Subject: Small tracked robot chassis with flippers

Hello,

We rent inspection equipment to surveyors and site contractors. They want to look into cellars, plant rooms and damaged buildings without sending a person first. We need a small radio-controlled tracked chassis with one pair of flippers at the front, with camera and lamps, about 200 a year.

It must carry a 2 kg instrument on its rear deck, drive at 0.7 m/s or more, mount 180 mm steps and make short climbs of 45 degrees. With power off it must hold on that slope. Folded and with its aerials off, it has to fit a case of 500 x 360 x 150 mm, and one person carries it, so 12 kg at most. We want 30 mm of ground clearance between the tracks. It works in dust and rain, to IP54, for two hours on a charge. Our customers fly with it, so no battery pack may exceed 100 Wh.

Hirers are not gentle. They will force the flippers against walls and drive off steps. A forced flipper must not end the hire, and 150 N sideways on a flipper's tip must not make it rub on the main track. Our yard changes worn tracks with hand tools and would like to do one in half an hour.

It takes our own WiFi and 4G video radio: 56 x 56 x 8 mm, two M3 fixings 66 mm apart, 12 V, 6 W, two SMA whip aerials. Its stop contact opens when the operator presses stop, or 0.5 s after the link is lost. The robot must then stop and hold.

We can pay about 9,000 dollars each. I assume you have the usual machine shop with sheet metal, welding and printing, and outside suppliers for castings, forgings, mouldings, rubber, gears, heat treatment, coating and electronics.

Regards,
Equipment manager

# The design

**What the hire trade asks of it**

I reckon with 10.3 kg for the robot, above its budget of 9, so 12.3 kg or about 120 N with the instrument. Four cases size it:

- Climb at 45 degrees: 120 x sin 45 = 85 N. Half of that at the sprocket's 58 mm pitch radius is 2.5 N m a track, or about 2.8 with track losses.
- Nose lift: the weight acts about 240 mm ahead of the rear axle, and the flipper tips reach 642 mm ahead of it. 120 x 240 / 642 = 45 N at the tips, and 45 x 0.313 = 14 N m at the pivot.
- Drop off a step: the whole weight on one roller or tip wheel, times three, is 360 N.
- Side knock: 150 N across a flipper's tip.

**Fitting two drives on one front axle**

1. *The flippers pivot on the sprockets' axis.* A separate pivot would need another drive to the flipper tracks. Here one hub carries the sprocket and the flipper's root wheel, so both tracks run together. The flipper shaft, 15 mm, passes through both hollow drive sleeves.

2. *The track motors lie across the hull, one behind the other.* Motors in the wheels would have to be hollow for the flipper shaft and built to order, which the price rules out. Catalogue gearmotors are 84 mm long. Two end to end need 168 mm, and the hull is 110 mm wide inside. Even at the case's full 360 mm it would be only 139.

3. *Idler gears bridge the distance.* A 24-tooth pinion drives a 48-tooth gear through one 43-tooth idler gear on the left and two on the right. At module 1 the second idler gear moves its motor back 43 mm, which clears the 42 mm motors by 1. With the 14:1 head the ratio is 28:1.

4. *Torque and speed.* At the driver's 2.8 A each track is rated at 2.6 N m, with 4 at peak. The 45-degree climb therefore exceeds the continuous rating and must be short. At 130 rpm the track runs at 13.6 rad/s x 58 mm = 0.79 m/s.

**Flippers that can be forced**

5. *One motor turns both arms.* A single shaft with hexagon ends keeps them in line. A 100:1 head and two spur stages, 19 to 39 and 17 to 51 teeth, give 616:1, for 15 N m rated and 24 at peak.

6. *A slip clutch protects the gears.* A shear pin would end the hire. Two bronze discs grip the last gear: 8,960 N x 0.1 x 2 faces x 15.1 mm = 27 N m. The gearhead then sees about 27 / 6.16 = 4.4 N m before losses, against 9 allowed at peak. The pin that joins clutch and shaft carries 27 / 0.015 = 1,800 N on each shear plane. The encoder reads the shaft itself, so slipping does not lose the angle.

7. *The arm is a ribbed plate.* It is 8 mm of 7075 with two 12 mm ribs. In the side knock, the tip holder's tail carries up to 150 N x 72 mm = 10.8 N m at its outer clamp screw, with the tip wheel fully out. On a section of 15.5 x 6 mm that is 116 MPa, against about 270 for 6061-T6. I estimate 5 mm of movement at the tip. If the tip wheel's hub passed the main track's edge at 5 mm, nothing would remain. So the flippers stand 6 mm further out than that: the hub passes at 11 and the tracks lie 12 mm apart. The longer sleeves and shaft that this takes add only about 0.1 mm of movement.

**Tracks, clearance and the case**

8. *Toothed rubber tracks on aramid cord.* Smooth belts need high tension to drive; teeth do not. A guide horn on every tooth runs in grooves, so the wheels need no flanges. The main track is 52 mm wide and the flipper track 24.

9. *Wheelbase 329 mm.* With 66 mm to the front cleats and 55 to the rear, the folded length is 450. The idler is smaller than the sprocket, so the chassis stands 2 degrees nose up. The hull's underside is cut to that angle and stays 35 mm above the floor.

10. *Idlers and tip wheels slide towards the front axle to free their tracks.* Idlers move 9 mm and tip wheels 10 to lift the horns over the rim, and 3 the other way to tension. Jack screws set them and clamp screws hold them.

**Power, stop and water**

11. *Two packs, one inside each track loop.* I allow 70 W on average, so two hours take 140 Wh, more than one pack may hold. Each is 22.2 V x 3.3 Ah = 73 Wh, in foam in a nylon pod. The rear bay stays free for the control board, and the instrument sits low on its lid.

12. *Spring-applied brakes on all three motors.* The radio's contact, or the red stop button in series with it, cuts the motor supply and the brake coils together. The coils have a supply that rolling motors cannot feed. Each track brake holds 0.14 x 28 = 3.9 N m, against 2.5 on the slope.

13. *Seals.* Hood and lid close on a metal rim round silicone gaskets. O-rings and lip seals close the drives, and a membrane vent evens the pressure. No cable crosses a moving joint. Motor leads run in clips along the floor, clear of the gears, and through a window to the board.

**Making 200 a year**

- Hull and hood: milled 6061. A casting would still need its bearing, gear and gasket seats machined, and its tooling is spread over few pieces.
- Rails, roller plates, lid and pod covers: laser-cut. One rail serves either side, because its pod and roller holes are countersunk on both faces. That serves the price.
- Pods and wheels: moulded PA6, with draft. Steel bushes take the wheel screws' preload off the nylon.
- Gears: hobbed and case-hardened 16MnCr5. Shaft and sleeves: 42CrMo4, turned and ground.
- Tracks: pressed in a mould round wound cord.
- Bought: gearmotors, bearings, seals, encoder, batteries, camera, lamps, stop button, straps and fasteners.

**Assembly and yard work**

1. Press bearings, sleeves, bushes and seals into the carriers; screw these to the hull. Fit the gears from inside.
2. Set the clutch on the bench, lower it in with the encoder, and push the flipper shaft through.
3. Fit the gearmotors on dowelled brackets, then board and cables. Close the hood, with the radio and the stop button in it.
4. Build rail, pod, idler and rear roller as one unit for each side. Fit these, plug in the batteries, close the lid and screw in the cross bar behind it.
5. Fit front rollers, wheels and main tracks, then flippers, flipper tracks, caps and aerials.

With the flippers turned forward, so that a key reaches the clamp screws from inside, a flipper track comes off after its tip wheel is slackened. A main track also needs the flipper off: one cap and one M8 screw. A battery lies behind six screws, again with the flippers forward, but its plug is under the rear lid, behind ten more.

**Check against the brief**

- Case: met. 450 x 331 x 133 mm, aerials off, against 500 x 360 x 150.
- Mass, 12 kg: to be tested. The budget was 9 kg; the pieces add up to an estimated 10.3.
- Clearance, 30 mm: met under the hull with 35, missed beside the tracks. The roller plates and rail lugs hang to 13 and 12 mm from the floor. That is the price of supporting the ground run. Below the hull both must step outwards into the track loops, beside shorter rollers, with the lugs as separate pieces so that one rail still serves either side; how well the rollers still carry the track has to be worked out.
- Speed, 0.7 m/s: met by calculation, 0.79.
- Climb at 45 degrees: to be tested. Peak torque suffices, but the ground must give a friction of 1.0 or an edge for the cleats.
- Steps of 180 mm: to be tested.
- Holding without power: met in brake torque, 3.9 against 2.5 N m; grip as above.
- Instrument, 2 kg: met for its weight: 20 N in the middle of the 97 mm bay would load even a 20 mm strip of the 2 mm lid to only 36 MPa, against about 190 for 5052-H32; holding it there in a climb is to be tested. A cross bar stops it sliding off the tail. Untied it could still tip over the bar and fall on anyone below, so each rail has two eyes for 20 mm straps, and two straps, not in the model yet, go with the robot. The eyes stand in the rails' own plane and leave the lid free to lift out between them. A strap 2 mm thick passes the main track at 3 mm, so its buckle and loose end must lie on top of the instrument.
- Forced flipper: to be tested. By calculation the clutch slips at 27 N m; that depends on friction, so each one is set by torque.
- Side knock: met by estimate, and to be tested. With 5 mm of movement, 12 - 5 = 7 mm remain between the tracks, and 11 - 5 = 6 at the angle where the tip wheel's hub passes the main track.
- Driving off steps: to be tested. A hard drop on an edge midway along a flipper may bend its plastic track guide. The guide's flange is 5.5 mm thick, but 2.5 at the horn groove; before release it has to be worked out under the 360 N, and made thicker if it yields.
- IP54: to be tested.
- Two hours: to be tested. 147 Wh allows 73 W on average.
- Packs under 100 Wh: met, 73.
- Radio: met; two bosses 66 mm apart carry it under the hood, and two brackets carry the aerials' sockets. The board's 12 V at 1.5 A gives 18 W, against 9 for radio, camera and lamps.
- Camera and lamps: met; one camera and two lamps look out of the nose.
- Stop and hold: to be tested with the board's circuit. The radio's contact serves only the operator, so a red latching button on the hood, in series with it, serves whoever stands beside the robot. The button sits 13 mm below the tops of the tracks, so that a low beam does not press it and strand the robot.
- Track change in half an hour: to be tested; the main track is the slow one.
- 9,000 dollars: not costed. The pieces, and the moulds spread over 200 a year, have to be priced before release. Catalogue gearmotors and the common rail serve the price.

**What comes next**

1. Draw what the line on clearance calls for; the model that follows still lacks it. Work out the flippers' track guides, and price the pieces and moulds.
2. Build one robot so changed and test on it the side knock, the instrument's hold at 45 degrees, the stop and all else that the check leaves to be tested.
3. Release nothing for the 200 a year before then: the clearance, the track guides, the price, the side knock, the instrument's hold and the stop each hold it up.

design.py (build123d, millimetres) builds the pieces and their assembly, and ends with product, the parts list, where each made piece names the folder of its shop programs. Its other words: bodies: what moves as one, the first standing still; joins: how the copies of a body hold; joints: a tree, each at 0 in the pose drawn; couples: gears, screws, belts and cables; cables: drawn only; order: each copy with the way it comes from, and how far; show: about six seconds of the product at work; carries: the load of its use; yearly: how many are made in a year; spec: the ratings, loads, sizes and flows of such a product; drives: what moves each axis; tools: tool points with their payload; tolerances: datums, sizes and fits that matter, by piece. Part 1 of 4:

FILE: design.py
"""Small tracked robot chassis with one pair of flippers.

Pieces are laid out in the chassis frame: X runs rearward from the flipper pivot along the line
through both axles, Y is up and Z points to the robot's left. The right side is the left one
turned over about X.
"""
import math
from functools import cache

from build123d import *


UP = (Align.CENTER, Align.CENTER, Align.MIN)
DOWN = (Align.CENTER, Align.CENTER, Align.MAX)
DRAFT, SHALLOW_DRAFT = 0.6, 1  # of moulded nylon, and of the narrow wheels
SLIP = 0.03  # comes off a shaft or spigot that slides into its bore
TIGHT = 0.02  # interference of a press fit in metal; a bought part's comes off its bore
BEARING_TIGHT, NYLON_TIGHT = 0.01, 0.1  # round a small bearing, and in nylon
CLEAR = {3: 3.4, 4: 4.5, 5: 5.5, 6: 6.6}  # clearance holes, ISO 273
CLOSE_M3, CLOSE_M8 = 3.2, 8.4
SUNK_HEAD = 2.24  # head of an ISO 10642 screw, in diameters
THREAD_PITCH = {3: 0.5, 4: 0.7, 5: 0.8, 6: 1, 8: 1.25}
LEAD_IN = 0.3  # at the mouth of a pin's hole

# ---------------------------------------------------------------- tracks and wheels
PITCH = 8.9  # of the inner teeth; every third carries a cleat
TEETH_A_CLEAT = 3
SPROCKET_TEETH, IDLER_TEETH, TIP_TEETH = 41, 33, 22
MAIN_TEETH, FLIPPER_TEETH = 111, 102
LAND, BACK = 1, 1.8  # rubber inside and outside the pitch line
CORD_T, CORD_EDGE = 0.8, 1  # layer of aramid cord on the pitch line, and the rubber beside it
WINDING_NOSE = (1, 0.7)  # ribs on the mould's drum carry the cord and leave a groove between the teeth: width and depth
TOOTH_H, TOOTH_FOOT, TOOTH_TIP, TOOTH_PLAY = 3, 4.6, 2.6, 0.25
HORN_H, HORN_FOOT, HORN_TIP = 5.5, (7, 6.5), (4, 3.5)  # a guide horn in the middle of every tooth: its length and width at foot and tip
HORN_WAY = (6, 3)  # width and depth of the groove for the horns in rollers and guides
CLEAT_H, CLEAT_FOOT, CLEAT_TOP, CLEAT_END, CLEAT_R = 6.5, 17, 10, 4.5, 2
NOTCH_W, NOTCH_H = 8, 3
MAIN_W, MAIN_Z = 52, 93
FLIPPER_W, FLIPPER_Z = 24, 143
MAIN_WHEEL_W, FLIPPER_WHEEL_W, TIP_WHEEL_W = MAIN_W - 2, FLIPPER_W - 2, FLIPPER_W - 4
RIM_T, SPOKE_T, WEB_T = 1.8, 1.8, 3.5
HOOP_R = 47  # a second ring ties the root wheel's spokes
DRUM_D, DRUM_BORE = 57, 51  # hollow hub of the sprocket and the root wheel
LIMITER = (4.3, 6, WEB_T + 0.8, 8.5, 0.8)  # steel bush that takes a wheel screw's preload off the nylon: bore, outside, length and flange
IDLER_HUB_D, IDLER_HUB_BORE = 33.5, 25.5
TIP_BOSS_D, TIP_BOSS_BORE = 30, 25


def pitch_radius(teeth):
    return teeth * PITCH / (2 * math.pi)


def centre_distance(belt_teeth, small_teeth):
    """Between a sprocket and the smaller wheel that a taut track runs over."""
    big, small = pitch_radius(SPROCKET_TEETH), pitch_radius(small_teeth)
    c = belt_teeth * PITCH / 3
    for _ in range(8):
        a = math.asin((big - small) / c)
        c = (belt_teeth * PITCH - big * (math.pi + 2 * a) - small * (math.pi - 2 * a)) / (2 * math.cos(a))
    return c


SPROCKET_R, IDLER_R, TIP_R = map(pitch_radius, (SPROCKET_TEETH, IDLER_TEETH, TIP_TEETH))
WHEELBASE = centre_distance(MAIN_TEETH, IDLER_TEETH)
FLIPPER_L = centre_distance(FLIPPER_TEETH, TIP_TEETH)
RAKE = math.degrees(math.asin((SPROCKET_R - IDLER_R) / WHEELBASE))  # the chassis stands nose up by this
FLIPPER_TAPER = math.degrees(math.asin((SPROCKET_R - TIP_R) / FLIPPER_L))
AXLE_H = SPROCKET_R + BACK + CLEAT_H
TRACK_INSIDE = SPROCKET_R - LAND - TOOTH_H  # from the pivot to whatever backs a straight run


def along_run(x, off, slope):
    """Height at station x of a line that passes `off` above the pivot and falls rearward by `slope`."""
    return (off - x * math.sin(math.radians(slope))) / math.cos(math.radians(slope))


def polar(r, degrees):
    return r * math.cos(math.radians(degrees)), r * math.sin(math.radians(degrees))


# ---------------------------------------------------------------- hull, hood and lid
GROUND_CLEARANCE = 35
NOSE_X, STEP_X, TAIL_X = -56, 153, 281
HULL_Z, TRAY_Z, WALL = 62, 56, 7  # half widths of the front housing and of the rear tray
HULL_TOP, LID_Y, NOSE_R = 26, 3.3, 8
CHIN_Y, CHIN_X, CHIN_R = -10, -34, 10  # sloping underside of the nose
BAY_X, BAY_END, BAY_FLOOR, BAY_R = -38, 145, -23.5, 8.5  # gear bay
CHIN_STEPS, SUMP_X, SUMP_END, SUMP_FLOOR = [(NOSE_X + WALL, -12.5), (-43, -18.5)], -32, 20, -28.5
TRAY_X, TRAY_END, TRAY_INSIDE, TRAY_FLOOR, TRAY_R = 161, 269.5, 48.5, -19.5, 6.5  # board bay
HOLLOWS = [(SUMP_X, 57, -8, 55, -27.3), (SUMP_X, 54, -55, -32, -27.3), (52, 99, -55, 20, -26.2), (82, BAY_END, -20, 20, -24.7), (101, BAY_END, 0, 55, -24.7)]  # x, x, z, z and floor
WELL_END, WELL_FLOOR = 209, -22.4  # the floors step down with the belly
PANELS, PANEL_H, PANEL_R, STUB_BOSS_D = [(32, 93, -24, 14), (118, 144, -8, 11)], 4.5, 3.4, 14  # sunk into the side walls: x, x, y, y
PAD_D, PAD_TOP = 9, -16.5
PORT_Y, PORT_Z, PORT_D, PORT_L, VENT_D = -8.5, 24, 16, 18, 6  # switch, charging socket and vent
PASSAGE_D, PASSAGE_REACH, PASSAGE_FLOOR, PASSAGE_H = 40, 13.5, -22, 16  # window for the plugs, scooped into the bulkhead from both bays
CAMERA_Y, CAMERA_D, CAMERA_EAR, LAMP_Z, LAMP_D = 6, 16, 13, 27, 12
GASKET_RIM, GASKET_PLAY = 1, 0.2  # hood and lid close on a rim round the gasket
HOOD_GASKET_T, HOOD_SEAT_H, LID_GASKET_T, LID_SEAT_H = 2, 1.5, 3, 2.3  # silicone of 40 Shore A
HOOD_Y = HULL_TOP + HOOD_SEAT_H
LIP_TOP, HUMP_TOP, DECK_TOP, ROOF_T = 30, 46, 36, 2
HUMP_X, HUMP_CREST, HUMP_END, DECK_X = -27, -8, 89, 95
HUMP_R, HOOD_FILLET, HOOD_EDGE, HOOD_INSIDE = 26, 6.5, 3, 54
DECK_ROOM_X, HUMP_ROOM_END, ROOF_STEPS = -18, 86, [(NOSE_X + WALL, LIP_TOP - ROOF_T), (-12, 38.5), (-6, 41.5), (4, HUMP_TOP - ROOF_T)]  # the roof steps up under the slope
HOOD_SCREW_Z, HUMP_SCREW_X, HUMP_SCREW_PITCH = 58, 34, 25
SLOPE_SCREWS = [(-23, s * HOOD_SCREW_Z) for s in (1, -1)]
LIP_SCREWS = [(x, s * z) for x, z in ((-52, 40), (-38, HOOD_SCREW_Z)) for s in (1, -1)] + SLOPE_SCREWS
HUMP_SCREWS = [(HUMP_SCREW_X + k * HUMP_SCREW_PITCH, s * HOOD_SCREW_Z) for k in range(3) for s in (1, -1)]
DECK_SCREWS = [(x, s * z) for x, z in ((128, HOOD_SCREW_Z), (149, 25)) for s in (1, -1)]
HOOD_SCREWS = LIP_SCREWS + HUMP_SCREWS + DECK_SCREWS
HOOD_COUNTERBORE, HEAD_SINK, HOOD_THREAD = 6, 3, 9
HEAD_SEATS = [(SLOPE_SCREWS, LIP_TOP), (HUMP_SCREWS, HUMP_TOP - HEAD_SINK), (DECK_SCREWS, DECK_TOP - HEAD_SINK)]
STOP_AT, STOP_BOSS_D = (112, 45.5), 22  # the stop button's boss lifts it clear of the motor, but not above the tracks
LID_T, LID_GAP, LID_END, LID_THREAD = 2, 0.3, 277.5, 6.5  # it tilts out past the cross bar
TRAY_TOP = LID_Y - LID_SEAT_H
LID_SCREWS = [(x, s * z) for x, z in ((157.5, 20), (189, 52), (234, 52), (259, 52), (273, 38)) for s in (1, -1)]


def belly(x):
    """The hull's underside lies level with the floor."""
    return -along_run(x, AXLE_H - GROUND_CLEARANCE, RAKE)


# ---------------------------------------------------------------- electrics
BOARD_X, BOARD_L, BOARD_W, BOARD_T, BOARD_R = 210, 88, 94, 1.6, 3
BOARD_HOLES = [(x, s * z) for x, z in ((30, 30), (-30, 25.5)) for s in (1, -1)]
BOARD_SCREWS = [(BOARD_X + x, z) for x, z in BOARD_HOLES]
HEAT_PAD, DRIVER_X, DRIVER_PITCH, DRIVER_SIZE, SINK_SIZE, SINK_FINS = (12, 52, 3.5), 8, 19.5, (11, 15.9, 3.4), (14, 14, 10), 6
MOTOR_JACK_X, MOTOR_PLUG_H = -10, 12  # upright JST PUD headers, and their height with the plug on
JACKS = {"left battery": (-22, 37.8), "right battery": (-22, -37.8), "right motor": (MOTOR_JACK_X, DRIVER_PITCH), "flipper motor": (MOTOR_JACK_X, 0), "left motor": (MOTOR_JACK_X, -DRIVER_PITCH), "left lamp": (-39, 19), "right lamp": (-39, 27),
         "encoder": (-37, -12), "radio": (-39, -26), "switch": (39, 38), "charger": (38, -34)}  # their mouths, from the board's middle
RADIO_X, RADIO_SIZE, RADIO_EAR, RADIO_BOSS_H = 100, (56, 56, 8), 33, 6
BATTERY_SIZE, BATTERY_AT = (132, 46, 38), (193, 7.5)
BED_T, COLLAR_T, COLLAR_SQUEEZE = 10, 20, 0.5  # the pack lies in foam, which takes up knocks, its tolerance and 10% of swelling
CLIP_SIZE, CLIP_WALL, CLIPS = (12, 28, 7), 1, [(-6, SUMP_FLOOR), (64, HOLLOWS[2][-1]), (91, HOLLOWS[2][-1])]  # they hold the leads on the floor, far from the gears
LANE_H, LANES = 6.4, {"left motor": -9.5, "right lamp": -6, "camera": -3.3, "radio": -3.3, "left lamp": -0.7, "encoder": 2, "flipper motor": 5.5, "right motor": 9.8}  # above the belly, and across it

# ---------------------------------------------------------------- antennas
ANTENNA_X, ANTENNA_Z, ANTENNA_TOP, ANTENNA_D, ANTENNA_TIP_D, ANTENNA_FOOT_D = 162, 52, 267, 10, 11.6, 8.6
FERRULE_D, FERRULE_L, FERRULE_SEAM = 11, 54, 0.8
MOUNT_L, MOUNT_W, MOUNT_Y, MOUNT_H = 15, 20, 7.5, 16
MOUNT_SCREW_Z, MOUNT_SCREW_Y, MOUNT_THREAD, COAX_Y, COAX_HOLE = 6.5, 19, 5.8, 12, 4
COAX_RING, COAX_SEAT_D, COAX_SEAT_H = (COAX_HOLE, 1), 7, 0.8  # O-ring behind the bracket
COAX_LINER, COAX_LINER_OUT = (COAX_HOLE - 1, COAX_HOLE + 0.2, 16), 6  # rubber sleeve through wall and bracket: bore, outside, length
SMA_D, SMA_PITCH, SMA_L, SMA_COLLAR, SMA_CORE = 6.35, 25.4 / 36, 6, 2, 5.6  # SMA, 1/4-36 UNS

# ---------------------------------------------------------------- rails, pods and rollers
RAIL_T = HULL_Z - TRAY_Z
RAIL_X, SILL_Y, POST_X, ARCH_X, ARCH_END, ARCH_TOP, ARCH_R, ARCH_BAR = STEP_X + 0.5, 6, 172, 210, 288, 41, 220, 6
WINDOW_X, WINDOW_Y = 199, 14
EAR_END, EAR_Y, LUG_FLARE = 311, 16, 40
RAIL_SCREWS, EAR_SCREW, RAIL_THREAD = [(x, -13) for x in (196, 235)], (276.5, -11), 9.5
RAIL_DOWELS = [(x, -15) for x in (159, 263)]
DOWEL_FLOAT = 0.5  # each way, of the rear dowel in the rail's slot
LEAD_HOLE, LEAD_D = (170, -9), 12  # the battery's plug passes here
LEAD_CORD, GROMMET = 2.6, (LEAD_D + 0.4, 17, 16, 1.5)  # each of its two cores; across, long, and its flange
POD_SCREWS = [(212, 9.5), (236, 9.5), (267.5, 9.5), (192, 17), (192, 30)]
TAPPING_D, TAPPING_HEAD, TAPPING_PITCH, TAPPING_POINT, POD_SCREW_L = 2.9, 5.5, 1.1, 2.3, 13  # ST2.9
POD_BOLTS, HEAD_HOLE, HEAD_COLLAR_H, PLUG = [(135, 17), (135, -14)], 8.5, 6, (8.9, 3, 11.5, 1.2)
BAR_X, BAR_Y, BAR_W, BAR_H = 280.5, 12, 8, 8
POD_X, POD_CLEAR_R, POD_H, POD_WALL, POD_FLOOR = 116, 49, 50.5, 2.2, 3
POD_BOSS_D, POD_PILOT, POD_PILOT_L, POD_CORE = 7, 2.3, 7.6, 3.6
POD_BOSS_H, HEAD_COLLAR_T, BATTERY_Z = 8.7, 1.4, POD_H - BATTERY_SIZE[2]
POD_TOP, COVER_INSET = TRACK_INSIDE - HORN_WAY[1], 4.6
COVER_SCREWS = [(x, along_run(x, POD_TOP - COVER_INSET, RAKE)) for x in (129, 245, 259)] + [(x, belly(x) + COVER_INSET) for x in (129, 166, 263)]
SLOT_X, SLOT_Y, SLOT_L, SLOT_W = 207, 38, 20, 6
STRAP_EYES, EYE_SLOT, EYE_TAB = [(x, along_run(x, POD_TOP + 3, RAKE)) for x in (192, 250)], (22, 4), (32, 22, 3)  # in the rail, just above the pod, for the instrument's straps
COVER_T, FOAM_T, FOAM_GAP = 1.5, 2, 1.4
PIP_D, PIP_BORE, BOLT_WASHER = 4.6, 3, (4.3, 9, 0.8)  # the cover closes on pips that stand through its gasket
ROLLER_X, REAR_ROLLER_X, ROLLER_D, ROLLER_L, ROLLER_PLAY = 105, 235, 20, 44, 0.25
ROLLER_PIN, ROLLER_PILOT, ROLLER_THREAD, ROLLER_WASHER = 10, (8, 2.8), 14.2, (10, 16, 1)  # the washer is a DIN 988 ring
ROLLER_Y, REAR_ROLLER_Y = [along_run(x, TRACK_INSIDE - ROLLER_D / 2, RAKE) for x in (ROLLER_X, REAR_ROLLER_X)]
ROLLERS = {"upper": (ROLLER_X, ROLLER_Y), "lower": (ROLLER_X, -ROLLER_Y), "rear": (REAR_ROLLER_X, -REAR_ROLLER_Y)}
ROLLER_Z = MAIN_Z - ROLLER_L / 2
ROLLER_CLIP_Z = ROLLER_Z + ROLLER_L + ROLLER_PLAY + ROLLER_WASHER[2]
ROLLER_PLATE_T, ROLLER_SCREW_Y = RAIL_T, 18
ROLLER_PLATE_W = ROLLER_D - 2  # its round ends stay clear of the track's teeth

# ---------------------------------------------------------------- idler axle and its slide
SLIDE_T, SLIDE_X, SLIDE_H, SLIDE_SCREW_X, SLIDE_SCREW_Y = 5, 285, 23, 300, 4
SLIDE_KEY, SLIDE_PLAY = [(266, 5), (291, 5), (296, 8), (304, 8)], 0.1  # upper edge of the key that runs in the rail's slot
SLIDE_KEY_H = RAIL_T - 0.4  # the clamp bears on the thinnest rail before it meets the key
IDLER_SLACKEN, TAKE_UP = 9, 3  # forward to lift the horns over the wheel, and back to tension
CLAMP_W, CLAMP_H, CLAMP_T = 9, 26, 6
IDLER_BEARING = (12, 28, 8)  # 6001
IDLER_AXLE_HEAD_D, IDLER_AXLE_HEAD_L, JACK_Z, JACK_L = 16, 10, 58, 35
IDLER_SPACER_D, IDLER_SEAT = 16, 12.5  # the bearings' seats are so deep
IDLER_SPAN = MAIN_WHEEL_W - 2 * IDLER_SEAT
IDLER_INNER_Z = MAIN_Z - IDLER_SPAN / 2 - IDLER_BEARING[2]
IDLER_CAP_Z = MAIN_Z + IDLER_SPAN / 2 + IDLER_BEARING[2]
IDLER_CAP_D, IDLER_CAP_H = 26, 4.5

# ---------------------------------------------------------------- drive sleeve and its carrier
SLEEVE_BEARING = (25, 37, 7)  # 6805
SHAFT_SEAL = (28, 40, 7)  # DIN 3760
BUSH, BUSH_OVERSIZE, SLEEVE_BORE = (15, 19, 15), 0.04, 17.5  # ISO 2795: sold s7, for a seat of H7
SPIGOT_D, SPIGOT_L, CARRIER_D, CARRIER_FLANGE, CARRIER_FLANGE_T, CARRIER_L = 42, 6, 45, 58, 3.5, 44.5
CARRIER_BORE, CARRIER_THREAD, CARRIER_SCREWS = 34.5, 5.3, [polar(26, a) for a in (0, 45, 135, 180, 225, 315)]
CARRIER_RING, RING_SEAT_D, RING_SEAT_H = (42, 1.5), 46, 1.15
SHAFT_RING = (15, 2.4)
INNER_BEARING_Z, OUTER_BEARING_Z = HULL_Z - SPIGOT_L, 92
COLLAR_Z = OUTER_BEARING_Z + SLEEVE_BEARING[2]
SLEEVE_Z, SLEEVE_END = 43, 138.5
BUSH_Z = (SLEEVE_Z, SLEEVE_END - SHAFT_RING[1] - 1 - BUSH[2])
WHEEL_HUB_Z, WHEEL_HUB_D, WHEEL_FLANGE_D, WHEEL_PCD = 109, 33, 54, 42
WHEEL_FLANGE_Z = (MAIN_Z + MAIN_WHEEL_W / 2, FLIPPER_Z - FLIPPER_WHEEL_W / 2)
WHEEL_HUB_END = WHEEL_FLANGE_Z[1] + WEB_T
SPROCKET_SCREWS = [polar(WHEEL_PCD / 2, a) for a in (0, 120, 240)]
ROOT_SCREWS = [polar(WHEEL_PCD / 2, a) for a in (60, 180, 300)]
CIRCLIPS = {25: (23.9, 1.2, 3, 4.4, 4, 4.2, 2), 10: (9.6, 1, 1.8, 3.3, 2.8, 2, 1.5), 8: (7.6, 0.8, 1.5, 3.2, 2.4, 1.8, 1.2)}  # DIN 471: groove, thickness, back, lug, lug width, gap, eye
KEY_DEPTH = {3: (1.8, 1.4)}  # DIN 6885: in the shaft, in the hub
GEAR_KEY, HUB_KEY = (3, 8, 51), (3, 16, 119)  # width, length, station

# ---------------------------------------------------------------- gearing
MODULE, PINION_TEETH, RELAY_TEETH, GEAR_TEETH, BACKLASH = 1, 24, 43, 48, 0.06
GEAR_Z, GEAR_W, GEAR_NOSE_D = 46, 8, 27.6  # the keyway opens through the nose
LIGHTENING_D = 6
SLEEVE_GEAR_RING, RELAY_GEAR_HOLES, COUNTER_GEAR_HOLES = [[polar(r, (k + 0.5) * 360 / n) for k in range(n)] for r, n in ((17.4, 14), (14.6, 12), (12.4, 10))]
SLEEVE_GEAR_HOLES = SLEEVE_GEAR_RING[1:-1]  # none beside the keyway
RELAY_BEARING = (8, 19, 6)  # 698
RELAY_SHOULDER_D, STUB_COLLAR_D, STUB_PILOT_L, STUB_THREAD = 16.5, 11, 6.5, 8
RELAY_BEARING_Z = GEAR_Z + 1
RELAY_X = [MODULE * ((GEAR_TEETH + RELAY_TEETH) / 2 + k * RELAY_TEETH) for k in (0, 1)]
RELAYS = [(RELAY_X[0], 1), (RELAY_X[0], -1), (RELAY_X[1], -1)]  # station, side
MOTOR_Y = 4
MOTOR_X = [x + math.sqrt((MODULE * (RELAY_TEETH + PINION_TEETH) / 2) ** 2 - MOTOR_Y**2) for x in RELAY_X]
FLIP_PINION_TEETH, COUNTER_GEAR_TEETH, COUNTER_TEETH, FLIP_GEAR_TEETH = 19, 39, 17, 51  # two stages, 6.16 to 1
COUNTER_AT = polar(MODULE * (COUNTER_TEETH + FLIP_GEAR_TEETH) / 2, -10.5)
FLIP_MOTOR_AT = tuple(a + b for a, b in zip(COUNTER_AT, polar(MODULE * (FLIP_PINION_TEETH + COUNTER_GEAR_TEETH) / 2, 77)))
FLIP_GEAR_Z, FLIP_GEAR_W, FLIP_WEB_T, FLIP_RECESS_D = -27.5, 12, 4, 42.5
BRACKET_T, FOOT_L, FOOT_SCREW_Z, FOOT_DOWEL_Z = 4, 20, -13, -4
PINION_Z = BRACKET_T + 1  # from a gearhead's face
# Gearhead, flat motor, brake and shaft: diameter and length. Pinion: from the face, and its width. Outlet: where the lead leaves.
TRACK_MOTOR = dict(gearhead=(42, 39), motor=(42, 31), brake=(32, 14), shaft=(8, 13), pinion=(PINION_Z, GEAR_W), outlet=-50, pilot=25, pcd=35, screw=4, feet=14)
FLIP_MOTOR = dict(gearhead=(36, 39.5), motor=(42, 20), brake=(26, 14), shaft=(8, 16.5), pinion=(2.8, GEAR_W), outlet=-90, pilot=22, pcd=28, screw=3)
TRACK_FACE_Z, FLIP_FACE_Z = GEAR_Z - PINION_Z, FLIP_GEAR_Z - 1
MOTORS = [(TRACK_MOTOR, (MOTOR_X[0], MOTOR_Y), TRACK_FACE_Z, 1), (TRACK_MOTOR, (MOTOR_X[1], MOTOR_Y), -TRACK_FACE_Z, -1), (FLIP_MOTOR, FLIP_MOTOR_AT, FLIP_FACE_Z, -1)]  # axis, face, the way the shaft points
CHEEK_Z, CHEEK_T, CHEEK_BUSH = -40.5, 4, (8, 10, 5.5, 15, 1)  # ISO 3547 flanged bush: bore, outside, length and flange
COUNTER_GEAR_Z, COUNTER_GEAR_W, COUNTER_HEX, COUNTER_NECK_D, COUNTER_W = -39.3, 6, 11, 14, FLIP_GEAR_W + 1
COUNTER_HEX_PLAY = 0.1  # room for what the quench moves; retaining compound fills it
COUNTER_END_Z = FLIP_GEAR_Z + (FLIP_GEAR_W + COUNTER_W) / 2
NEST_D, NEST_Z = 21, COUNTER_END_Z + 0.1 + CHEEK_BUSH[4]  # the countershaft's room in the bracket's block
BLOCK_X, BLOCK_END, BLOCK_TOP, BLOCK_CLEAR_D, BLOCK_Z = 21, 50, 1, 54.4, NEST_Z + 4.5
FLIP_PLATE = [(17.5, BAY_FLOOR), (62.5, BAY_FLOOR), (62.5, -11), (56.5, -5), (56.5, 38), (17.5, 38)]
PILLAR_D, PILLAR_SCREWS, PILLAR_DOWELS = 7, [(21.5, 29), (58.5, -19.5)], [(21.5, 22), (58.5, -13)]  # two pillars carry the cheek
FOOT_SCREWS, FOOT_DOWELS = [[(x + s * m["feet"], z + way * track) for m, (x, _), z, way in MOTORS[:2] for s in (-1, 1)] + [(x, FLIP_FACE_Z + flipper) for x in (BLOCK_X + 4, BLOCK_END - 4)]
                            for track, flipper in ((FOOT_SCREW_Z, 7), (FOOT_DOWEL_Z, 16))]
DOWEL_D, DOWEL_L, FOOT_DOWEL_L, FOOT_THREAD, FLOOR_SINK = 3, 8, 12, 9.1, 0.3
DOWEL_SLIP_D = DOWEL_D + SLIP  # slides over an ISO 2338 m6 dowel that is pressed into the hull

# ---------------------------------------------------------------- flipper shaft, slip clutch and encoder
SHAFT_D, SHAFT_BORE, SHAFT_PLAY, SHAFT_HEX, SHAFT_END, SHAFT_THREAD = 15, 7, 0.04, 13, 155, 15
THRUST_WASHER, END_PLAY = (15, 21, 1), 0.2  # DIN 988; picked from 0.5 to 1.5 thick to leave this play a side
SHAFT_SHOULDER = SLEEVE_END + THRUST_WASHER[2]
# The clutch runs in the gears' grease: two bronze discs, 15.1 in mean radius, under 8960 N give 27 N m at a friction of 0.1.
# The nuts are set on the bench by the torque; the springs reach 13 kN, which is enough for a friction of 0.07.
CLUTCH_FLANGE_D, CLUTCH_FLANGE_T, CLUTCH_D, CLUTCH_FLATS, CLUTCH_NOSE_D = 40, 4.5, 20, 18, 18.6
LINING_T, PRESSURE_T, NUT_H = 1, 2.8, 4
DISC_SPRING, DISC_SPRINGS = (20.4, 40, 2.25, 0.45), 2  # DIN 2093 A 40, nested: bore, outside, thickness, cone as set (0.9 when free)
CLUTCH_Z = FLIP_GEAR_Z + FLIP_GEAR_W - FLIP_WEB_T - LINING_T - CLUTCH_FLANGE_T
PRESSURE_AT = CLUTCH_FLANGE_T + 2 * LINING_T + FLIP_WEB_T
CLUTCH_THREAD_END, CLUTCH_PIN_AT, CLUTCH_L, CLUTCH_PIN, CLUTCH_PIN_SINK = 28, 32.5, 38, (5, 20), 6.4
ENCODER_Z, ENCODER_D, ENCODER_W, ENCODER_GAP, ENCODER_FEET, ENCODER_COLLAR = 19, 30, 8, 0.8, 8, (25, 7)  # a magnet ring and its reader, which don't touch
ENCODER_SCREWS = [(s * ENCODER_FEET, ENCODER_Z + ENCODER_W / 2) for s in (-1, 1)]

# ---------------------------------------------------------------- flipper
PLATE_Z, PLATE_T, PLATE_EDGE = SHAFT_END, 8, 0.8
PLATE_NOSE_R, PLATE_KNEE_X, PLATE_END, PLATE_INSET = 28, 50, 265, 10
PLATE_OFF = TRACK_INSIDE - PLATE_INSET  # its long edges pass so far from the pivot
TONGUE_W, TONGUE_END, TONGUE_R, TONGUE_ROOT_R = 20, 279, 7, 3.2
PLATE_POCKET_H, PLATE_RIM, PLATE_WEB, PLATE_POCKET_R, POCKETS_X = 6.4, 3, 8, 3.5, 68
RIB_X, RIB_END, RIB_T, RIB_H = 58.5, 248, 2.5, 12  # two ribs stiffen the plate and guide the tip holder's tail
BLIND_THREAD, PLATE_THREAD = 4.4, 6.4
FLIPPER_HUB_D, HUB_FLANGE_D, HUB_FLANGE_T, HUB_RIM, HUB_PLAY = 23, 46, 5, 1.5, 0.15  # a rim on the plate centres the flange
HUB_SCREWS = [polar(17.5, 30 + 60 * k) for k in range(6)]
CAP_D, CAP_H, CAP_NOTCH = 36, 2.5, (8, 4, 1.2)  # a blade goes into the notch under its edge
CAP_SEAT_D, CAP_SEAT_H, CAP_GROOVE = 22, 4.5, (23, 1.4)
FINGER_L, FINGER_W, FINGER_T, FINGER_GAP, CAP_BARB = 4.3, 5, 0.6, 12, 0.3  # four of them take about 30 N, on and off
GUIDE_L, GUIDE_AT, GUIDE_H, GUIDE_W, GUIDE_FLANGE, GUIDE_WEB, GUIDE_RELIEF, GUIDE_NOSE = 228, 162, 19, 23, 5.5, 4.5, 27, 5
GUIDE_SCREWS = [(x, -14.5) for x in (-78, -26, 26, 78)]
GUIDE_PLACES = [Rot(0, 0, -FLIPPER_TAPER) * Pos(GUIDE_AT, TRACK_INSIDE), Rot(0, 0, FLIPPER_TAPER) * Pos(GUIDE_AT, -TRACK_INSIDE) * Rot(0, 0, 180)]
GUIDE_HOLES = [tuple((place * Pos(at)).position)[:2] for place in GUIDE_PLACES for at in GUIDE_SCREWS]
HOLDER_X, HOLDER_W, HOLDER_T, HOLDER_NOSE_X, TIP_SLACKEN = 261, 38, 6, FLIPPER_L - 4, 10  # it slides so far under the plate's end to lift the horns over the wheel
HOLDER_R = PLATE_OFF - HOLDER_NOSE_X * math.sin(math.radians(FLIPPER_TAPER))
TAIL_T, TAIL_START, TAIL_W, TAIL_CLEAR_R = 6, 214, 20, 32.5
HOLDER_SCREWS, HOLDER_BOSS_D = [(223, 0), (244, 0)], 16
POST_AT, POST_D, POST_SUNK, POST_H, POST_TIGHT, TIP_JACK_L = 198, 8, 4, 7, 0.06, 20  # its sunk end is knurled
TIP_BEARING = (8, 19, 6)  # 698
TIP_HUB_Z, TIP_FLANGE_D, TIP_FLANGE_T, TIP_SHOULDER = FLIPPER_Z - TIP_WHEEL_W / 2, 40, 1.5, (17, 1)
TIP_COLLAR_D, TIP_PILOT_L, TIP_END_PLAY, TIP_THREAD, TIP_WASHER = 11, 2, 0.05, 10.2, (5.3, 10, 1)
TIP_HUB_NOSE, TIP_SHOULDER_AT = 3, 7  # the nose stands out of the wheel and carries a circlip
TIP_INNER_Z, TIP_COLLAR_Z = TIP_HUB_Z + TIP_SHOULDER_AT - TIP_BEARING[2], TIP_HUB_Z + TIP_SHOULDER_AT + TIP_SHOULDER[1] + TIP_BEARING[2]


# ================================================================ shapes that many pieces share
def level(y):
    """A horizontal sketch plane at height y, facing down, on which points are (X, Z)."""
    return Plane.XZ.offset(-y)


def corners_at(sketch, *points):
    return [v for v in sketch.vertices() if any(math.dist((v.X, v.Y), p) < 0.01 for p in points)]


def chamfered(steps, inward):
    """Points (diameter, z) of a turned outline. A third number chamfers that corner; inward is -1 outside and 1 in a bore."""
    points = []
    for k, (d, z, *c) in enumerate(steps):
        if not c:
            points.append((d, z))
        elif k + 1 < len(steps) and steps[k + 1][0] == d:
            points += [(d + 2 * inward * c[0], z), (d, z + c[0])]
        else:
            points += [(d, z - c[0]), (d + 2 * inward * c[0], z)]
    return points


def turned(outside, inside=None, grooves=()):
    """A turned body about Z. grooves: (diameter, z, width) on the outside."""
    outer = chamfered(outside, -1)
    inner = chamfered(inside, 1) if inside else [(0, outer[0][1]), (0, outer[-1][1])]
    with BuildPart() as body:
        with BuildSketch(Plane.XZ) as section:
            Polygon(*[(d / 2, z) for d, z in outer + inner[::-1]], align=None)
            for d, z, w in grooves:
                with Locations((d / 2, z)):
                    Rectangle(d, w, align=(Align.MIN, Align.MIN), mode=Mode.SUBTRACT)
        revolve(section.sketch, Axis.Z)
    return body.part


def tube(d, length, c=0.3, z=0):
    return [(d, z, c), (d, z + length, c)]


def sunk(d, extra=0):
    """The countersink and clearance hole of an ISO 10642 screw, as a body below z = 0."""
    head = SUNK_HEAD * d + 2 * extra
    return turned([(CLEAR[d], -30), (CLEAR[d], extra - (head - CLEAR[d]) / 2), (head, extra)])


def pin_hole(d, depth, extra=0):
    """With its lead-in, as a body below z = 0."""
    return turned([(d, -depth), (d, -LEAD_IN), (d + 2 * (LEAD_IN + extra), extra)])


def hexagon(across):
    with BuildSketch() as plan:
        RegularPolygon(across / 2, 6, major_radius=False)
    return plan.sketch


def flats(across, z0, z1):
    """What is milled off a shaft to leave a hexagon."""
    plan = hexagon(across)
    with BuildPart() as waste:
        with BuildSketch(Plane.XY.offset(z0)):
            Circle(across)
            add(plan, mode=Mode.SUBTRACT)
        extrude(amount=z1 - z0)
    return waste.part


def keyway_in_hub(bore, width, length):
    with BuildPart() as slot:
        Box(bore / 2 + KEY_DEPTH[width][1], width, length, align=(Align.MIN, Align.CENTER, Align.MIN))
    return slot.part


def keyway_in_shaft(d, width, length, z):
    with BuildPart() as slot:
        with BuildSketch(Plane.YZ.offset(d / 2 - KEY_DEPTH[width][0])):
            with Locations((0, z)):
                SlotOverall(length, width, rotation=90)
        extrude(amount=width)
    return slot.part


def gear_outline(module, teeth):
    """Involute teeth of 20 degrees; one is centred on +X."""
    pitch, angle = module * teeth / 2, math.radians(20)
    base, root, tip = pitch * math.cos(angle), pitch - 1.25 * module, pitch + module
    involute = lambda a: math.tan(a) - a
    half = lambda r: math.degrees((math.pi * module / 2 - BACKLASH) / (2 * pitch) + involute(angle) - involute(math.acos(min(base / r, 1))))
    start = max(base, root)
    with BuildSketch() as outline:
        with BuildLine():
            for k in range(teeth):
                at = lambda r, side, k=k: polar(r, 360 * k / teeth + side * half(r))
                for side in (-1, 1):
                    ThreePointArc(at(start, side), at((start + tip) / 2, side), at(tip, side))
                    if start > root:
                        Line(at(root, side), at(start, side))
                Line(at(tip, -1), at(tip, 1))
                Line(at(root, 1), at(root, -1, k + 1))
        make_face()
    return outline.sketch


def mesh_angle(angle, teeth, centre, other_teeth, other_centre):
    """How the second gear is turned so that its teeth mesh with the first one's."""
    line = math.degrees(math.atan2(other_centre[1] - centre[1], other_centre[0] - centre[0]))
    return line + 180 - (0.5 - (line - angle) * teeth / 360) % 1 * 360 / other_teeth


# ================================================================ tracks and wheels
def on_track(s, h, small, c):
    """Point and outward direction s along the cords, over the top from the front of the sprocket, and h outside them."""
    a = math.asin((SPROCKET_R - small) / c)
    front, run, rear = SPROCKET_R * (math.pi / 2 + a), c * math.cos(a), small * (math.pi / 2 - a)
    loop = 2 * (front + run + rear)
    s %= loop
    side, s = (1, s) if s <= loop / 2 else (-1, loop - s)
    normal = math.pi - min(s, front) / SPROCKET_R - max(s - front - run, 0) / small
    share = min(max(s - front, 0) / run, 1)
    r = SPROCKET_R + (small - SPROCKET_R) * share + h
    return (c * share + r * math.cos(normal), side * r * math.sin(normal)), side * math.degrees(normal)


def track_line(h, small, c):
    """The area inside a line that runs h outside the cords."""
    a = 90 - math.degrees(math.asin((SPROCKET_R - small) / c))
    (x1, y1), (x2, y2) = polar(SPROCKET_R + h, a), polar(small + h, a)
    with BuildSketch() as area:
        with BuildLine():
            Line((x1, y1), (c + x2, y2))
            ThreePointArc((c + x2, y2), (c + small + h, 0), (c + x2, -y2))
            Line((c + x2, -y2), (x1, -y1))
            ThreePointArc((x1, -y1), (-SPROCKET_R - h, 0), (x1, y1))
        make_face()
    return area.sketch


def cleat(width, notched):
    """Stands along +X on the track's back; its foot reaches into the rubber."""
    root = 1.4
    spread = root * (CLEAT_FOOT - CLEAT_TOP) / 2 / CLEAT_H
    with BuildPart() as bar:
        with BuildSketch() as section:
            Polygon((-root, -CLEAT_FOOT / 2 - spread), (CLEAT_H, -CLEAT_TOP / 2), (CLEAT_H, CLEAT_TOP / 2), (-root, CLEAT_FOOT / 2 + spread), align=None)
            fillet(section.vertices().group_by(Axis.X)[-1], CLEAT_R)
        extrude(amount=width / 2, both=True)
        with BuildSketch(Plane.XZ):
            Polygon((-root, -width / 2), (1, -width / 2), (CLEAT_H, CLEAT_END - width / 2), (CLEAT_H, width / 2 - CLEAT_END), (1, width / 2), (-root, width / 2), align=None)
            if notched:
                with Locations((CLEAT_H - NOTCH_H / 2, 0)):
                    Trapezoid(NOTCH_W, NOTCH_H, 70, rotation=90, mode=Mode.SUBTRACT)
        extrude(amount=CLEAT_FOOT, both=True, mode=Mode.INTERSECT)
    return bar.part


def horn():
    """Stands along -X on the pitch line; its foot reaches into the rubber."""
    with BuildPart() as lug:
        for depth, size in ((LAND - 0.2, HORN_FOOT), (LAND + HORN_H, HORN_TIP)):
            with BuildSketch(Plane.YZ.offset(-depth)):
                Rectangle(*size)
        loft(ruled=True)
    return lug.part


def cord(small, c, width):
    outside, inside = track_line(CORD_T / 2, small, c), track_line(-CORD_T / 2, small, c)
    with BuildPart() as band:
        with BuildSketch():
            add(outside)
            add(inside, mode=Mode.SUBTRACT)
        extrude(amount=width / 2 - CORD_EDGE, both=True)
    return band.part


def track(teeth, small, c, width, notched):
    tooth = [(-TOOTH_FOOT / 2, -LAND), (-TOOTH_TIP / 2, -LAND - TOOTH_H), (TOOTH_TIP / 2, -LAND - TOOTH_H), (TOOTH_FOOT / 2, -LAND)]
    nose = [((PITCH + s * WINDING_NOSE[0]) / 2, h - LAND) for s in (-1, 1) for h in (WINDING_NOSE[1], 0)[::s]]
    inside = [on_track((k + 0.5) * PITCH + u, h, small, c)[0] for k in range(-1, teeth - 1) for u, h in tooth + nose * ((k + 1) % TEETH_A_CLEAT == 0)]
    seats = [on_track(k * PITCH, BACK, small, c) for k in range(0, teeth, TEETH_A_CLEAT)]
    back, bar, lug, band = track_line(BACK, small, c), cleat(width, notched), horn(), cord(small, c, width)
    with BuildPart() as belt:
        with BuildSketch():
            add(back)
            Polygon(*inside[::-1], align=None, mode=Mode.SUBTRACT)
        extrude(amount=width / 2, both=True)
        with Locations(*[Location(*on_track((k + 0.5) * PITCH, 0, small, c)) for k in range(teeth)]):
            add(lug)
        with Locations(*[Location(at, out) for at, out in seats]):
            add(bar)
        add(band, mode=Mode.SUBTRACT)
    return belt.part


def make_main_track():
    return track(MAIN_TEETH, IDLER_R, WHEELBASE, MAIN_W, True)


def make_flipper_track():
    return track(FLIPPER_TEETH, TIP_R, FLIPPER_L, FLIPPER_W, False)


def make_main_cord():
    return cord(IDLER_R, WHEELBASE, MAIN_W)


def make_flipper_cord():
    return cord(TIP_R, FLIPPER_L, FLIPPER_W)


def wheel_radii(teeth):
    """Tooth tips, tooth roots and the floor of the groove for the track's horns, which opens between the spokes and lets grit through."""
    tip = pitch_radius(teeth) - LAND
    return tip, tip - TOOTH_H - 0.2, tip - HORN_H - 0.6


def wheel_groove(teeth):
    """Half section (radius, half width) of the groove."""
    tip, root, floor = wheel_radii(teeth)
    throat = (HORN_FOOT[1] + HORN_TIP[1]) / 4 + 0.2
    return [(floor, throat - 0.1), (root - 0.5, throat), (tip + 0.5, HORN_FOOT[1] / 2 + 0.5)]


def spoked_wheel(teeth, width, hub_d, spokes, sweep, hoop=None):
    """Toothed rim on spiral spokes, drafted both ways from its middle, with a solid hub. A tooth is centred on -X."""
    tip, root, _ = wheel_radii(teeth)
    rim, hub, step, draft = root - RIM_T, hub_d / 2, 360 / teeth, DRAFT if width > FLIPPER_W else SHALLOW_DRAFT
    wide, narrow = [(w / 2 + TOOTH_PLAY) / PITCH * step for w in (TOOTH_FOOT, TOOTH_TIP)]
    points = [polar(r, 180 + (k + 0.5) * step + a) for k in range(teeth) for r, a in ((tip, -wide), (root, -narrow), (root, narrow), (tip, wide))]
    with BuildLine():
        path = TangentArc((hub - 2, 0), polar(rim + 2.5, sweep), tangent=polar(1, 12))
    with BuildSketch() as gaps:
        Circle(rim)
        Circle(hub, mode=Mode.SUBTRACT)
        with PolarLocations(0, 2, 0, 720 / spokes):
            SlotArc(path, SPOKE_T, mode=Mode.SUBTRACT)
    with BuildPart() as pocket:
        with BuildSketch(Plane.XY.offset(-width / 2)):
            Circle(tip)
            if hoop:
                Circle(hoop + SPOKE_T / 2, mode=Mode.SUBTRACT)
                Circle(hoop - SPOKE_T / 2)
            add(gaps.faces().sort_by(SortBy.AREA)[0], mode=Mode.INTERSECT)
        extrude(amount=width / 2, taper=draft)
        fillet([e for e in pocket.edges() if e.bounding_box().size.Z > width / 4], 0.5)
    with BuildPart() as wheel:
        with BuildSketch():
            Polygon(*points, align=None)
        extrude(amount=-width / 2, taper=DRAFT)
        with PolarLocations(0, spokes):
            add(pocket.part, mode=Mode.SUBTRACT)
        mirror(about=Plane.XY)
        with BuildSketch(Plane.XZ) as groove:
            Polygon(*[(r, -h) for r, h in wheel_groove(teeth)], *wheel_groove(teeth)[::-1], align=None)
        revolve(groove.sketch, Axis.Z, mode=Mode.SUBTRACT)
    return wheel.part


def drafted(d, length):
    """What a moulded bore of d at its floor measures at its mouth."""
    return d + 2 * length * math.tan(math.radians(DRAFT))


def driven_wheel(width, spokes, side, screws, hoop=None):
    """Its hollow hub is closed on that side by the web that is screwed to the wheel hub."""
    blank, depth = spoked_wheel(SPROCKET_TEETH, width, DRUM_D, spokes, 27, hoop), width - WEB_T
    drum = turned(sorted([(DRUM_BORE, side * (depth - width / 2)), (drafted(DRUM_BORE, depth), -side * width / 2)], key=lambda p: p[1]))
    with BuildPart() as wheel:
        add(blank)
        add(drum, mode=Mode.SUBTRACT)
        with BuildSketch():
            Circle(WHEEL_HUB_D / 2 + 0.1)
            with Locations(*screws):
                Circle((LIMITER[1] - NYLON_TIGHT) / 2)
        extrude(amount=side * width / 2, mode=Mode.SUBTRACT)
    return wheel.part


def make_sprocket():
    return driven_wheel(MAIN_WHEEL_W, 18, 1, SPROCKET_SCREWS)


def make_root_wheel():
    return driven_wheel(FLIPPER_WHEEL_W, 24, -1, ROOT_SCREWS, HOOP_R)


def both_halves(half):
    return [(d, -z) for d, z in half[::-1] if z] + half


IDLER_BORE = [(IDLER_HUB_BORE, 0), (drafted(IDLER_HUB_BORE, IDLER_SPAN / 2), IDLER_SPAN / 2),
              *chamfered([(IDLER_BEARING[1] - NYLON_TIGHT, IDLER_SPAN / 2), (IDLER_BEARING[1] - NYLON_TIGHT, MAIN_WHEEL_W / 2, 0.6)], 1)]  # from the middle outward
TIP_BORE = chamfered([(TIP_BOSS_BORE, -TIP_WHEEL_W / 2), (TIP_BOSS_BORE, TIP_WHEEL_W / 2, 0.4)], 1)


def make_idler_wheel():
    blank, bore = spoked_wheel(IDLER_TEETH, MAIN_WHEEL_W, IDLER_HUB_D, 16, 34), turned(both_halves(IDLER_BORE))
    with BuildPart() as wheel:
        add(blank)
        add(bore, mode=Mode.SUBTRACT)
    return wheel.part


def make_tip_wheel():
    blank, bore = spoked_wheel(TIP_TEETH, TIP_WHEEL_W, TIP_BOSS_D, 14, 22), turned(TIP_BORE)
    with BuildPart() as wheel:
        add(blank)
        add(bore, mode=Mode.SUBTRACT)
    return wheel.part


# ================================================================ hull, hood and lid
def rounded_box(x0, x1, half_width, r):
    with BuildSketch() as plan:
        with Locations(((x0 + x1) / 2, 0)):
            RectangleRounded(x1 - x0, 2 * half_width, r)
    return plan.sketch


def housing_plan():
    with BuildSketch() as plan:
        with Locations((NOSE_X, 0)):
            Rectangle(STEP_X - NOSE_X, 2 * HULL_Z, align=(Align.MIN, Align.CENTER))
        fillet(plan.vertices().group_by(Axis.X)[0], NOSE_R)
    return plan.sketch


def hull_profile():
    with BuildSketch() as side:
        Polygon((NOSE_X, CHIN_Y), (CHIN_X, belly(CHIN_X)), (TAIL_X, belly(TAIL_X)), (TAIL_X, LID_Y), (STEP_X, LID_Y), (STEP_X, HULL_TOP), (NOSE_X, HULL_TOP), align=None)
        fillet(corners_at(side, (NOSE_X, CHIN_Y), (CHIN_X, belly(CHIN_X))), CHIN_R)
    return side.sketch


def gear_bay():
    """Name, plan and floor of each of its steps, from the top down."""
    inside = HULL_Z - WALL
    return [*[("step of the chin", rounded_box(x, BAY_END, inside, BAY_R), floor) for x, floor in CHIN_STEPS],
            ("gear bay", rounded_box(BAY_X, BAY_END, inside, BAY_R), BAY_FLOOR),
            *[("hollow between the brackets", rounded_box(x0, x1, (z1 - z0) / 2, BAY_R).moved(Pos(0, (z0 + z1) / 2)), floor) for x0, x1, z0, z1, floor in HOLLOWS],
            ("sump", rounded_box(SUMP_X, SUMP_END, inside, BAY_R), SUMP_FLOOR)]


def board_bay():
    return [("seat of the lid's gasket", lid_seat(), TRAY_TOP), ("board bay", tray_plan(), TRAY_FLOOR), ("well", rounded_box(TRAY_X, WELL_END, TRAY_INSIDE, TRAY_R), WELL_FLOOR)]


def wall_panels():
    """The first leaves a boss at each end for the gear stubs."""
    with BuildSketch() as panels:
        for x0, x1, y0, y1 in PANELS:
            with Locations((x0, y0)):
                Rectangle(x1 - x0, y1 - y0, align=(Align.MIN, Align.MIN))
        for x, s in zip(RELAY_X, (-1, 1)):
            with Locations((x + s * STUB_BOSS_D / 2, 0)):
                SlotCenterToCenter(STUB_BOSS_D, STUB_BOSS_D, mode=Mode.SUBTRACT)
        fillet(panels.vertices().filter_by(lambda v: all(abs(v.X - x) > 0.01 for x in RELAY_X)), PANEL_R)
    return panels.sketch


def tray_plan():
    return rounded_box(TRAY_X, TRAY_END, TRAY_INSIDE, TRAY_R)


def lid_seat(play=0):
    inset = GASKET_RIM + play
    return rounded_box(STEP_X + inset, LID_END - inset, TRAY_Z - inset, TRAY_R - play)


def hood_seat(play=0):
    inset = GASKET_RIM + play
    return rounded_box(NOSE_X + inset, STEP_X - inset, HULL_Z - inset, BAY_R - play)


ROLLER_SCREWS = [(ROLLER_X, s * ROLLER_SCREW_Y) for s in (1, -1)]
PASSAGE_SCOOPS = [(x + s * (PASSAGE_D / 2 - PASSAGE_REACH), 0) for x, s in ((BAY_END, -1), (TRAY_X, 1))]


def end_taps():
    """Fine threads through the nose and the tail: x, y, z, diameter, pitch."""
    return [(NOSE_X, CAMERA_Y, s * LAMP_Z, LAMP_D, 1) for s in (1, -1)] + [(TAIL_X, PORT_Y, s * PORT_Z, PORT_D, 1) for s in (1, -1)] + [(TAIL_X, PORT_Y, 0, VENT_D, 0.75)]

def make_hull():
    side, plan, pockets, panels = hull_profile(), housing_plan(), gear_bay() + board_bay(), wall_panels()
    mouth = turned([(SPIGOT_D, 0), (SPIGOT_D, HULL_Z - RING_SEAT_H - 0.3), (SPIGOT_D + 0.6, HULL_Z - RING_SEAT_H), (RING_SEAT_D, HULL_Z - RING_SEAT_H), (RING_SEAT_D, HULL_Z)])
    sinks = [(sunk(4, 1), FOOT_SCREWS, FLOOR_SINK), (sunk(3, 1), ENCODER_SCREWS, FLOOR_SINK), (pin_hole(DOWEL_D - TIGHT, FOOT_DOWEL_L, 1), FOOT_DOWELS, 0)]
    dowel_seat = pin_hole(DOWEL_D - TIGHT, DOWEL_L / 2)
    with BuildPart() as hull:
        extrude(side, amount=HULL_Z, both=True)
        with BuildSketch(level(0)):
            add(plan)
            with Locations((STEP_X, 0)):
                Rectangle(TAIL_X - STEP_X, 2 * TRAY_Z, align=(Align.MIN, Align.CENTER))
        extrude(amount=2 * HULL_TOP, both=True, mode=Mode.INTERSECT)
        for _, pocket, floor in pockets:
            with BuildSketch(level(floor)):
                add(pocket)
            extrude(amount=floor - HULL_TOP, mode=Mode.SUBTRACT)
        with BuildSketch(level(PASSAGE_FLOOR)):
            with Locations(*PASSAGE_SCOOPS):
                Circle(PASSAGE_D / 2)
        extrude(amount=-PASSAGE_H, mode=Mode.SUBTRACT)
        with BuildSketch(level(PAD_TOP)):  # pads under the board
            with Locations(*BOARD_SCREWS):
                Circle(PAD_D / 2)
        extrude(amount=PAD_TOP - WELL_FLOOR)
        for top, places, depth in ((HULL_TOP, HOOD_SCREWS, HOOD_THREAD), (TRAY_TOP, LID_SCREWS, LID_THREAD), (PAD_TOP, BOARD_SCREWS, BLIND_THREAD)):
            with BuildSketch(level(top)):
                with Locations(*places):
                    Circle(3 / 2)
            extrude(amount=depth + 0.8, mode=Mode.SUBTRACT)
        with Locations(Location(), Rot(180, 0, 0)):  # seats of the carriers and their O-rings
            add(mouth, mode=Mode.SUBTRACT)
            with Locations(*[(*at, HULL_Z) for at in CARRIER_SCREWS]):  # blind, since they lie outside the O-ring
                Cylinder(3 / 2, CARRIER_THREAD + 0.8, align=DOWN, mode=Mode.SUBTRACT)
        with BuildSketch():  # the same holes in both walls
            for at, d in [(at, 4) for at in POD_BOLTS + ROLLER_SCREWS] + [(LEAD_HOLE, LEAD_D)]:
                with Locations(at):
                    Circle(d / 2)
        extrude(amount=HULL_Z, both=True, mode=Mode.SUBTRACT)
        for s in (1, -1):
            with BuildSketch(Plane.XY.offset(s * HULL_Z)):
                add(panels)
            extrude(amount=-s * PANEL_H, mode=Mode.SUBTRACT)
            with Locations(*[(*at, s * TRAY_Z) for at in RAIL_SCREWS + [EAR_SCREW]]):
                Cylinder(4 / 2, 2 * (RAIL_THREAD + 1.1), mode=Mode.SUBTRACT)
            with Locations(*[Location((*at, s * TRAY_Z), (90 - 90 * s, 0, 0)) for at in RAIL_DOWELS]):
                add(dowel_seat, mode=Mode.SUBTRACT)
        for x, s in RELAYS:
            with Locations((x, 0, s * HULL_Z)):
                Cylinder(RELAY_BEARING[0] / 2, 4 * WALL, mode=Mode.SUBTRACT)
        for x, y, z, d, _ in end_taps():
            with Locations(Location((x, y, z), (0, 90, 0))):
                Cylinder(d / 2, 2 * PORT_L, mode=Mode.SUBTRACT)
        with Locations(Location((NOSE_X, CAMERA_Y, 0), (0, 90, 0))):
            Cylinder(CAMERA_D / 2, PORT_L, align=UP, mode=Mode.SUBTRACT)
            with GridLocations(2 * CAMERA_EAR, 0, 2, 1):
                Cylinder(3 / 2, BLIND_THREAD + 0.8, align=UP, mode=Mode.SUBTRACT)
        with BuildSketch(Plane.YZ.offset(STEP_X)):  # for the antenna brackets
            for s in (1, -1):
                with Locations((COAX_Y, s * ANTENNA_Z)):
                    Circle(COAX_HOLE / 2)
        extrude(amount=BAY_END - BAY_R - STEP_X, mode=Mode.SUBTRACT)
        with BuildSketch(Plane.YZ.offset(STEP_X)):
            with Locations(*[(MOUNT_SCREW_Y, s * ANTENNA_Z + t * MOUNT_SCREW_Z) for s in (1, -1) for t in (1, -1)]):
                Circle(3 / 2)
        extrude(amount=-MOUNT_THREAD - 0.8, mode=Mode.SUBTRACT)
        for sink, places, depth in sinks:
            with Locations(*[Location((x, belly(x) + depth, z), (90, 0, 0)) for x, z in places]):
                add(sink, mode=Mode.SUBTRACT)
    return hull.part


def hood_profile():
    with BuildSketch() as side:
        Polygon((NOSE_X, HULL_TOP), (STEP_X, HULL_TOP), (STEP_X, DECK_TOP), (DECK_X, DECK_TOP), (HUMP_END, HUMP_TOP), (HUMP_CREST, HUMP_TOP), (HUMP_X, LIP_TOP), (NOSE_X, LIP_TOP), align=None)
        fillet(corners_at(side, (HUMP_CREST, HUMP_TOP)), HUMP_R)
        fillet(corners_at(side, (HUMP_X, LIP_TOP), (DECK_X, DECK_TOP)), HOOD_FILLET)
        fillet(corners_at(side, (HUMP_END, HUMP_TOP), (STEP_X, DECK_TOP)), HOOD_EDGE)
    return side.sketch


def hood_pockets():
    lip, *hump = [("step of the roof", rounded_box(x, HUMP_ROOM_END, HOOD_INSIDE, BAY_R), roof) for x, roof in ROOF_STEPS]
    return [("gasket's seat", hood_seat(), HOOD_Y), lip, ("deck room", rounded_box(DECK_ROOM_X, BAY_END, HOOD_INSIDE, BAY_R), DECK_TOP - ROOF_T), *hump]


RADIO_SCREWS = [(RADIO_X, s * RADIO_EAR) for s in (1, -1)]
RADIO_SEAT = DECK_TOP - ROOF_T - RADIO_BOSS_H


def make_hood():
    side, plan, pockets = hood_profile(), housing_plan(), hood_pockets()
    with BuildPart() as hood:
        extrude(side, amount=HULL_Z, both=True)
        with BuildSketch(level(HUMP_TOP)):
            add(plan)
            with Locations(*HOOD_SCREWS):
                Circle(CLEAR[3] / 2, mode=Mode.SUBTRACT)
        extrude(amount=HUMP_TOP, mode=Mode.INTERSECT)
        for _, pocket, roof in pockets:
            with BuildSketch(level(roof)):
                add(pocket)
            extrude(amount=roof - HULL_TOP, mode=Mode.SUBTRACT)
        with BuildSketch(level(RADIO_SEAT)):  # bosses for the radio
            with Locations(*RADIO_SCREWS):
                Circle(PAD_D / 2)
                Circle(3 / 2, mode=Mode.SUBTRACT)
        extrude(amount=-RADIO_BOSS_H)
        with BuildSketch(level(HUMP_TOP)):  # boss for the stop button
            with Locations(STOP_AT):
                Circle(STOP_BOSS_D / 2)
        extrude(amount=HUMP_TOP - DECK_TOP)
        with BuildSketch(level(HUMP_TOP)):
            with Locations(STOP_AT):
                Circle(PORT_D / 2)
        extrude(amount=HUMP_TOP - DECK_TOP + ROOF_T, mode=Mode.SUBTRACT)
        for places, seat in HEAD_SEATS:
            with BuildSketch(level(HUMP_TOP)):
                with Locations(*places):
                    Circle(HOOD_COUNTERBORE / 2)
            extrude(amount=HUMP_TOP - seat, mode=Mode.SUBTRACT)
    return hood.part


def flat_piece(plan, thickness, holes=(), d=CLEAR[3], opening=None):
    with BuildPart() as piece:
        with BuildSketch():
            add(plan)
            if opening:
                add(opening, mode=Mode.SUBTRACT)
            with Locations(*holes):
                Circle(d / 2, mode=Mode.SUBTRACT)
        extrude(amount=thickness)
    return piece.part


def make_hood_gasket():
    return flat_piece(hood_seat(GASKET_PLAY), HOOD_GASKET_T, HOOD_SCREWS, CLOSE_M3, rounded_box(NOSE_X + WALL, BAY_END, HOOD_INSIDE, BAY_R))


def make_rear_lid():
    return flat_piece(rounded_box(STEP_X + LID_GAP, LID_END, TRAY_Z - LID_GAP, 2), LID_T, LID_SCREWS)


def make_lid_gasket():
    return flat_piece(lid_seat(GASKET_PLAY), LID_GASKET_T, LID_SCREWS, CLOSE_M3, tray_plan())


def make_antenna_bracket():
    """Its back lies on x = 0, its underside on y = 0."""
    with BuildPart() as block:
        Box(MOUNT_L, MOUNT_H, MOUNT_W, align=(Align.MIN, Align.MIN, Align.CENTER))
        fillet(block.edges().filter_by(Axis.Y).group_by(Axis.X)[-1], 1)
        with BuildSketch(Plane.YZ):
            with Locations(*[(MOUNT_SCREW_Y - MOUNT_Y, s * MOUNT_SCREW_Z) for s in (1, -1)]):
                Circle(CLEAR[3] / 2)
        extrude(amount=MOUNT_L, mode=Mode.SUBTRACT)
        with Locations(Location((0, COAX_Y - MOUNT_Y, 0), (0, 90, 0))):  # for the coaxial lead
            Cylinder(COAX_HOLE / 2, ANTENNA_X - STEP_X, align=UP, mode=Mode.SUBTRACT)
            Cylinder(COAX_SEAT_D / 2, COAX_SEAT_H, align=UP, mode=Mode.SUBTRACT)
        with Locations(Location((ANTENNA_X - STEP_X, MOUNT_H, 0), (90, 0, 0))):
            Cylinder(SMA_D / 2, SMA_L + 1.5, align=UP, mode=Mode.SUBTRACT)
            Cylinder(SMA_CORE / 2, MOUNT_H - 2, align=UP, mode=Mode.SUBTRACT)
    return block.part


# ================================================================ rails, pods and rollers
def arch(x, inset):
    return ARCH_TOP - ARCH_R + math.sqrt((ARCH_R - inset) ** 2 - (x - ARCH_X) ** 2)


def slide_key(play=0, forward=0, back=0):
    """With play and travel it is the rail's slot."""
    upper = [(x - forward, y + play) for x, y in SLIDE_KEY[:-1]] + [(SLIDE_KEY[-1][0] + back, SLIDE_KEY[-1][1] + play)]
    with BuildSketch() as plan:
        Polygon(*[(x, -y) for x, y in upper], *upper[::-1], align=None)
        fillet(corners_at(plan, *both_ways(upper[1:3])), 4.5)
        fillet(corners_at(plan, *both_ways(upper[::3])), 1.5)
    return plan.sketch


def rail_dowel_slot():
    """The front dowel places the rail, and the rear one, in this slot, keeps it from turning."""
    with BuildSketch() as slot:
        with Locations(RAIL_DOWELS[1]):
            SlotCenterToCenter(2 * DOWEL_FLOAT, DOWEL_SLIP_D)
    return slot.sketch
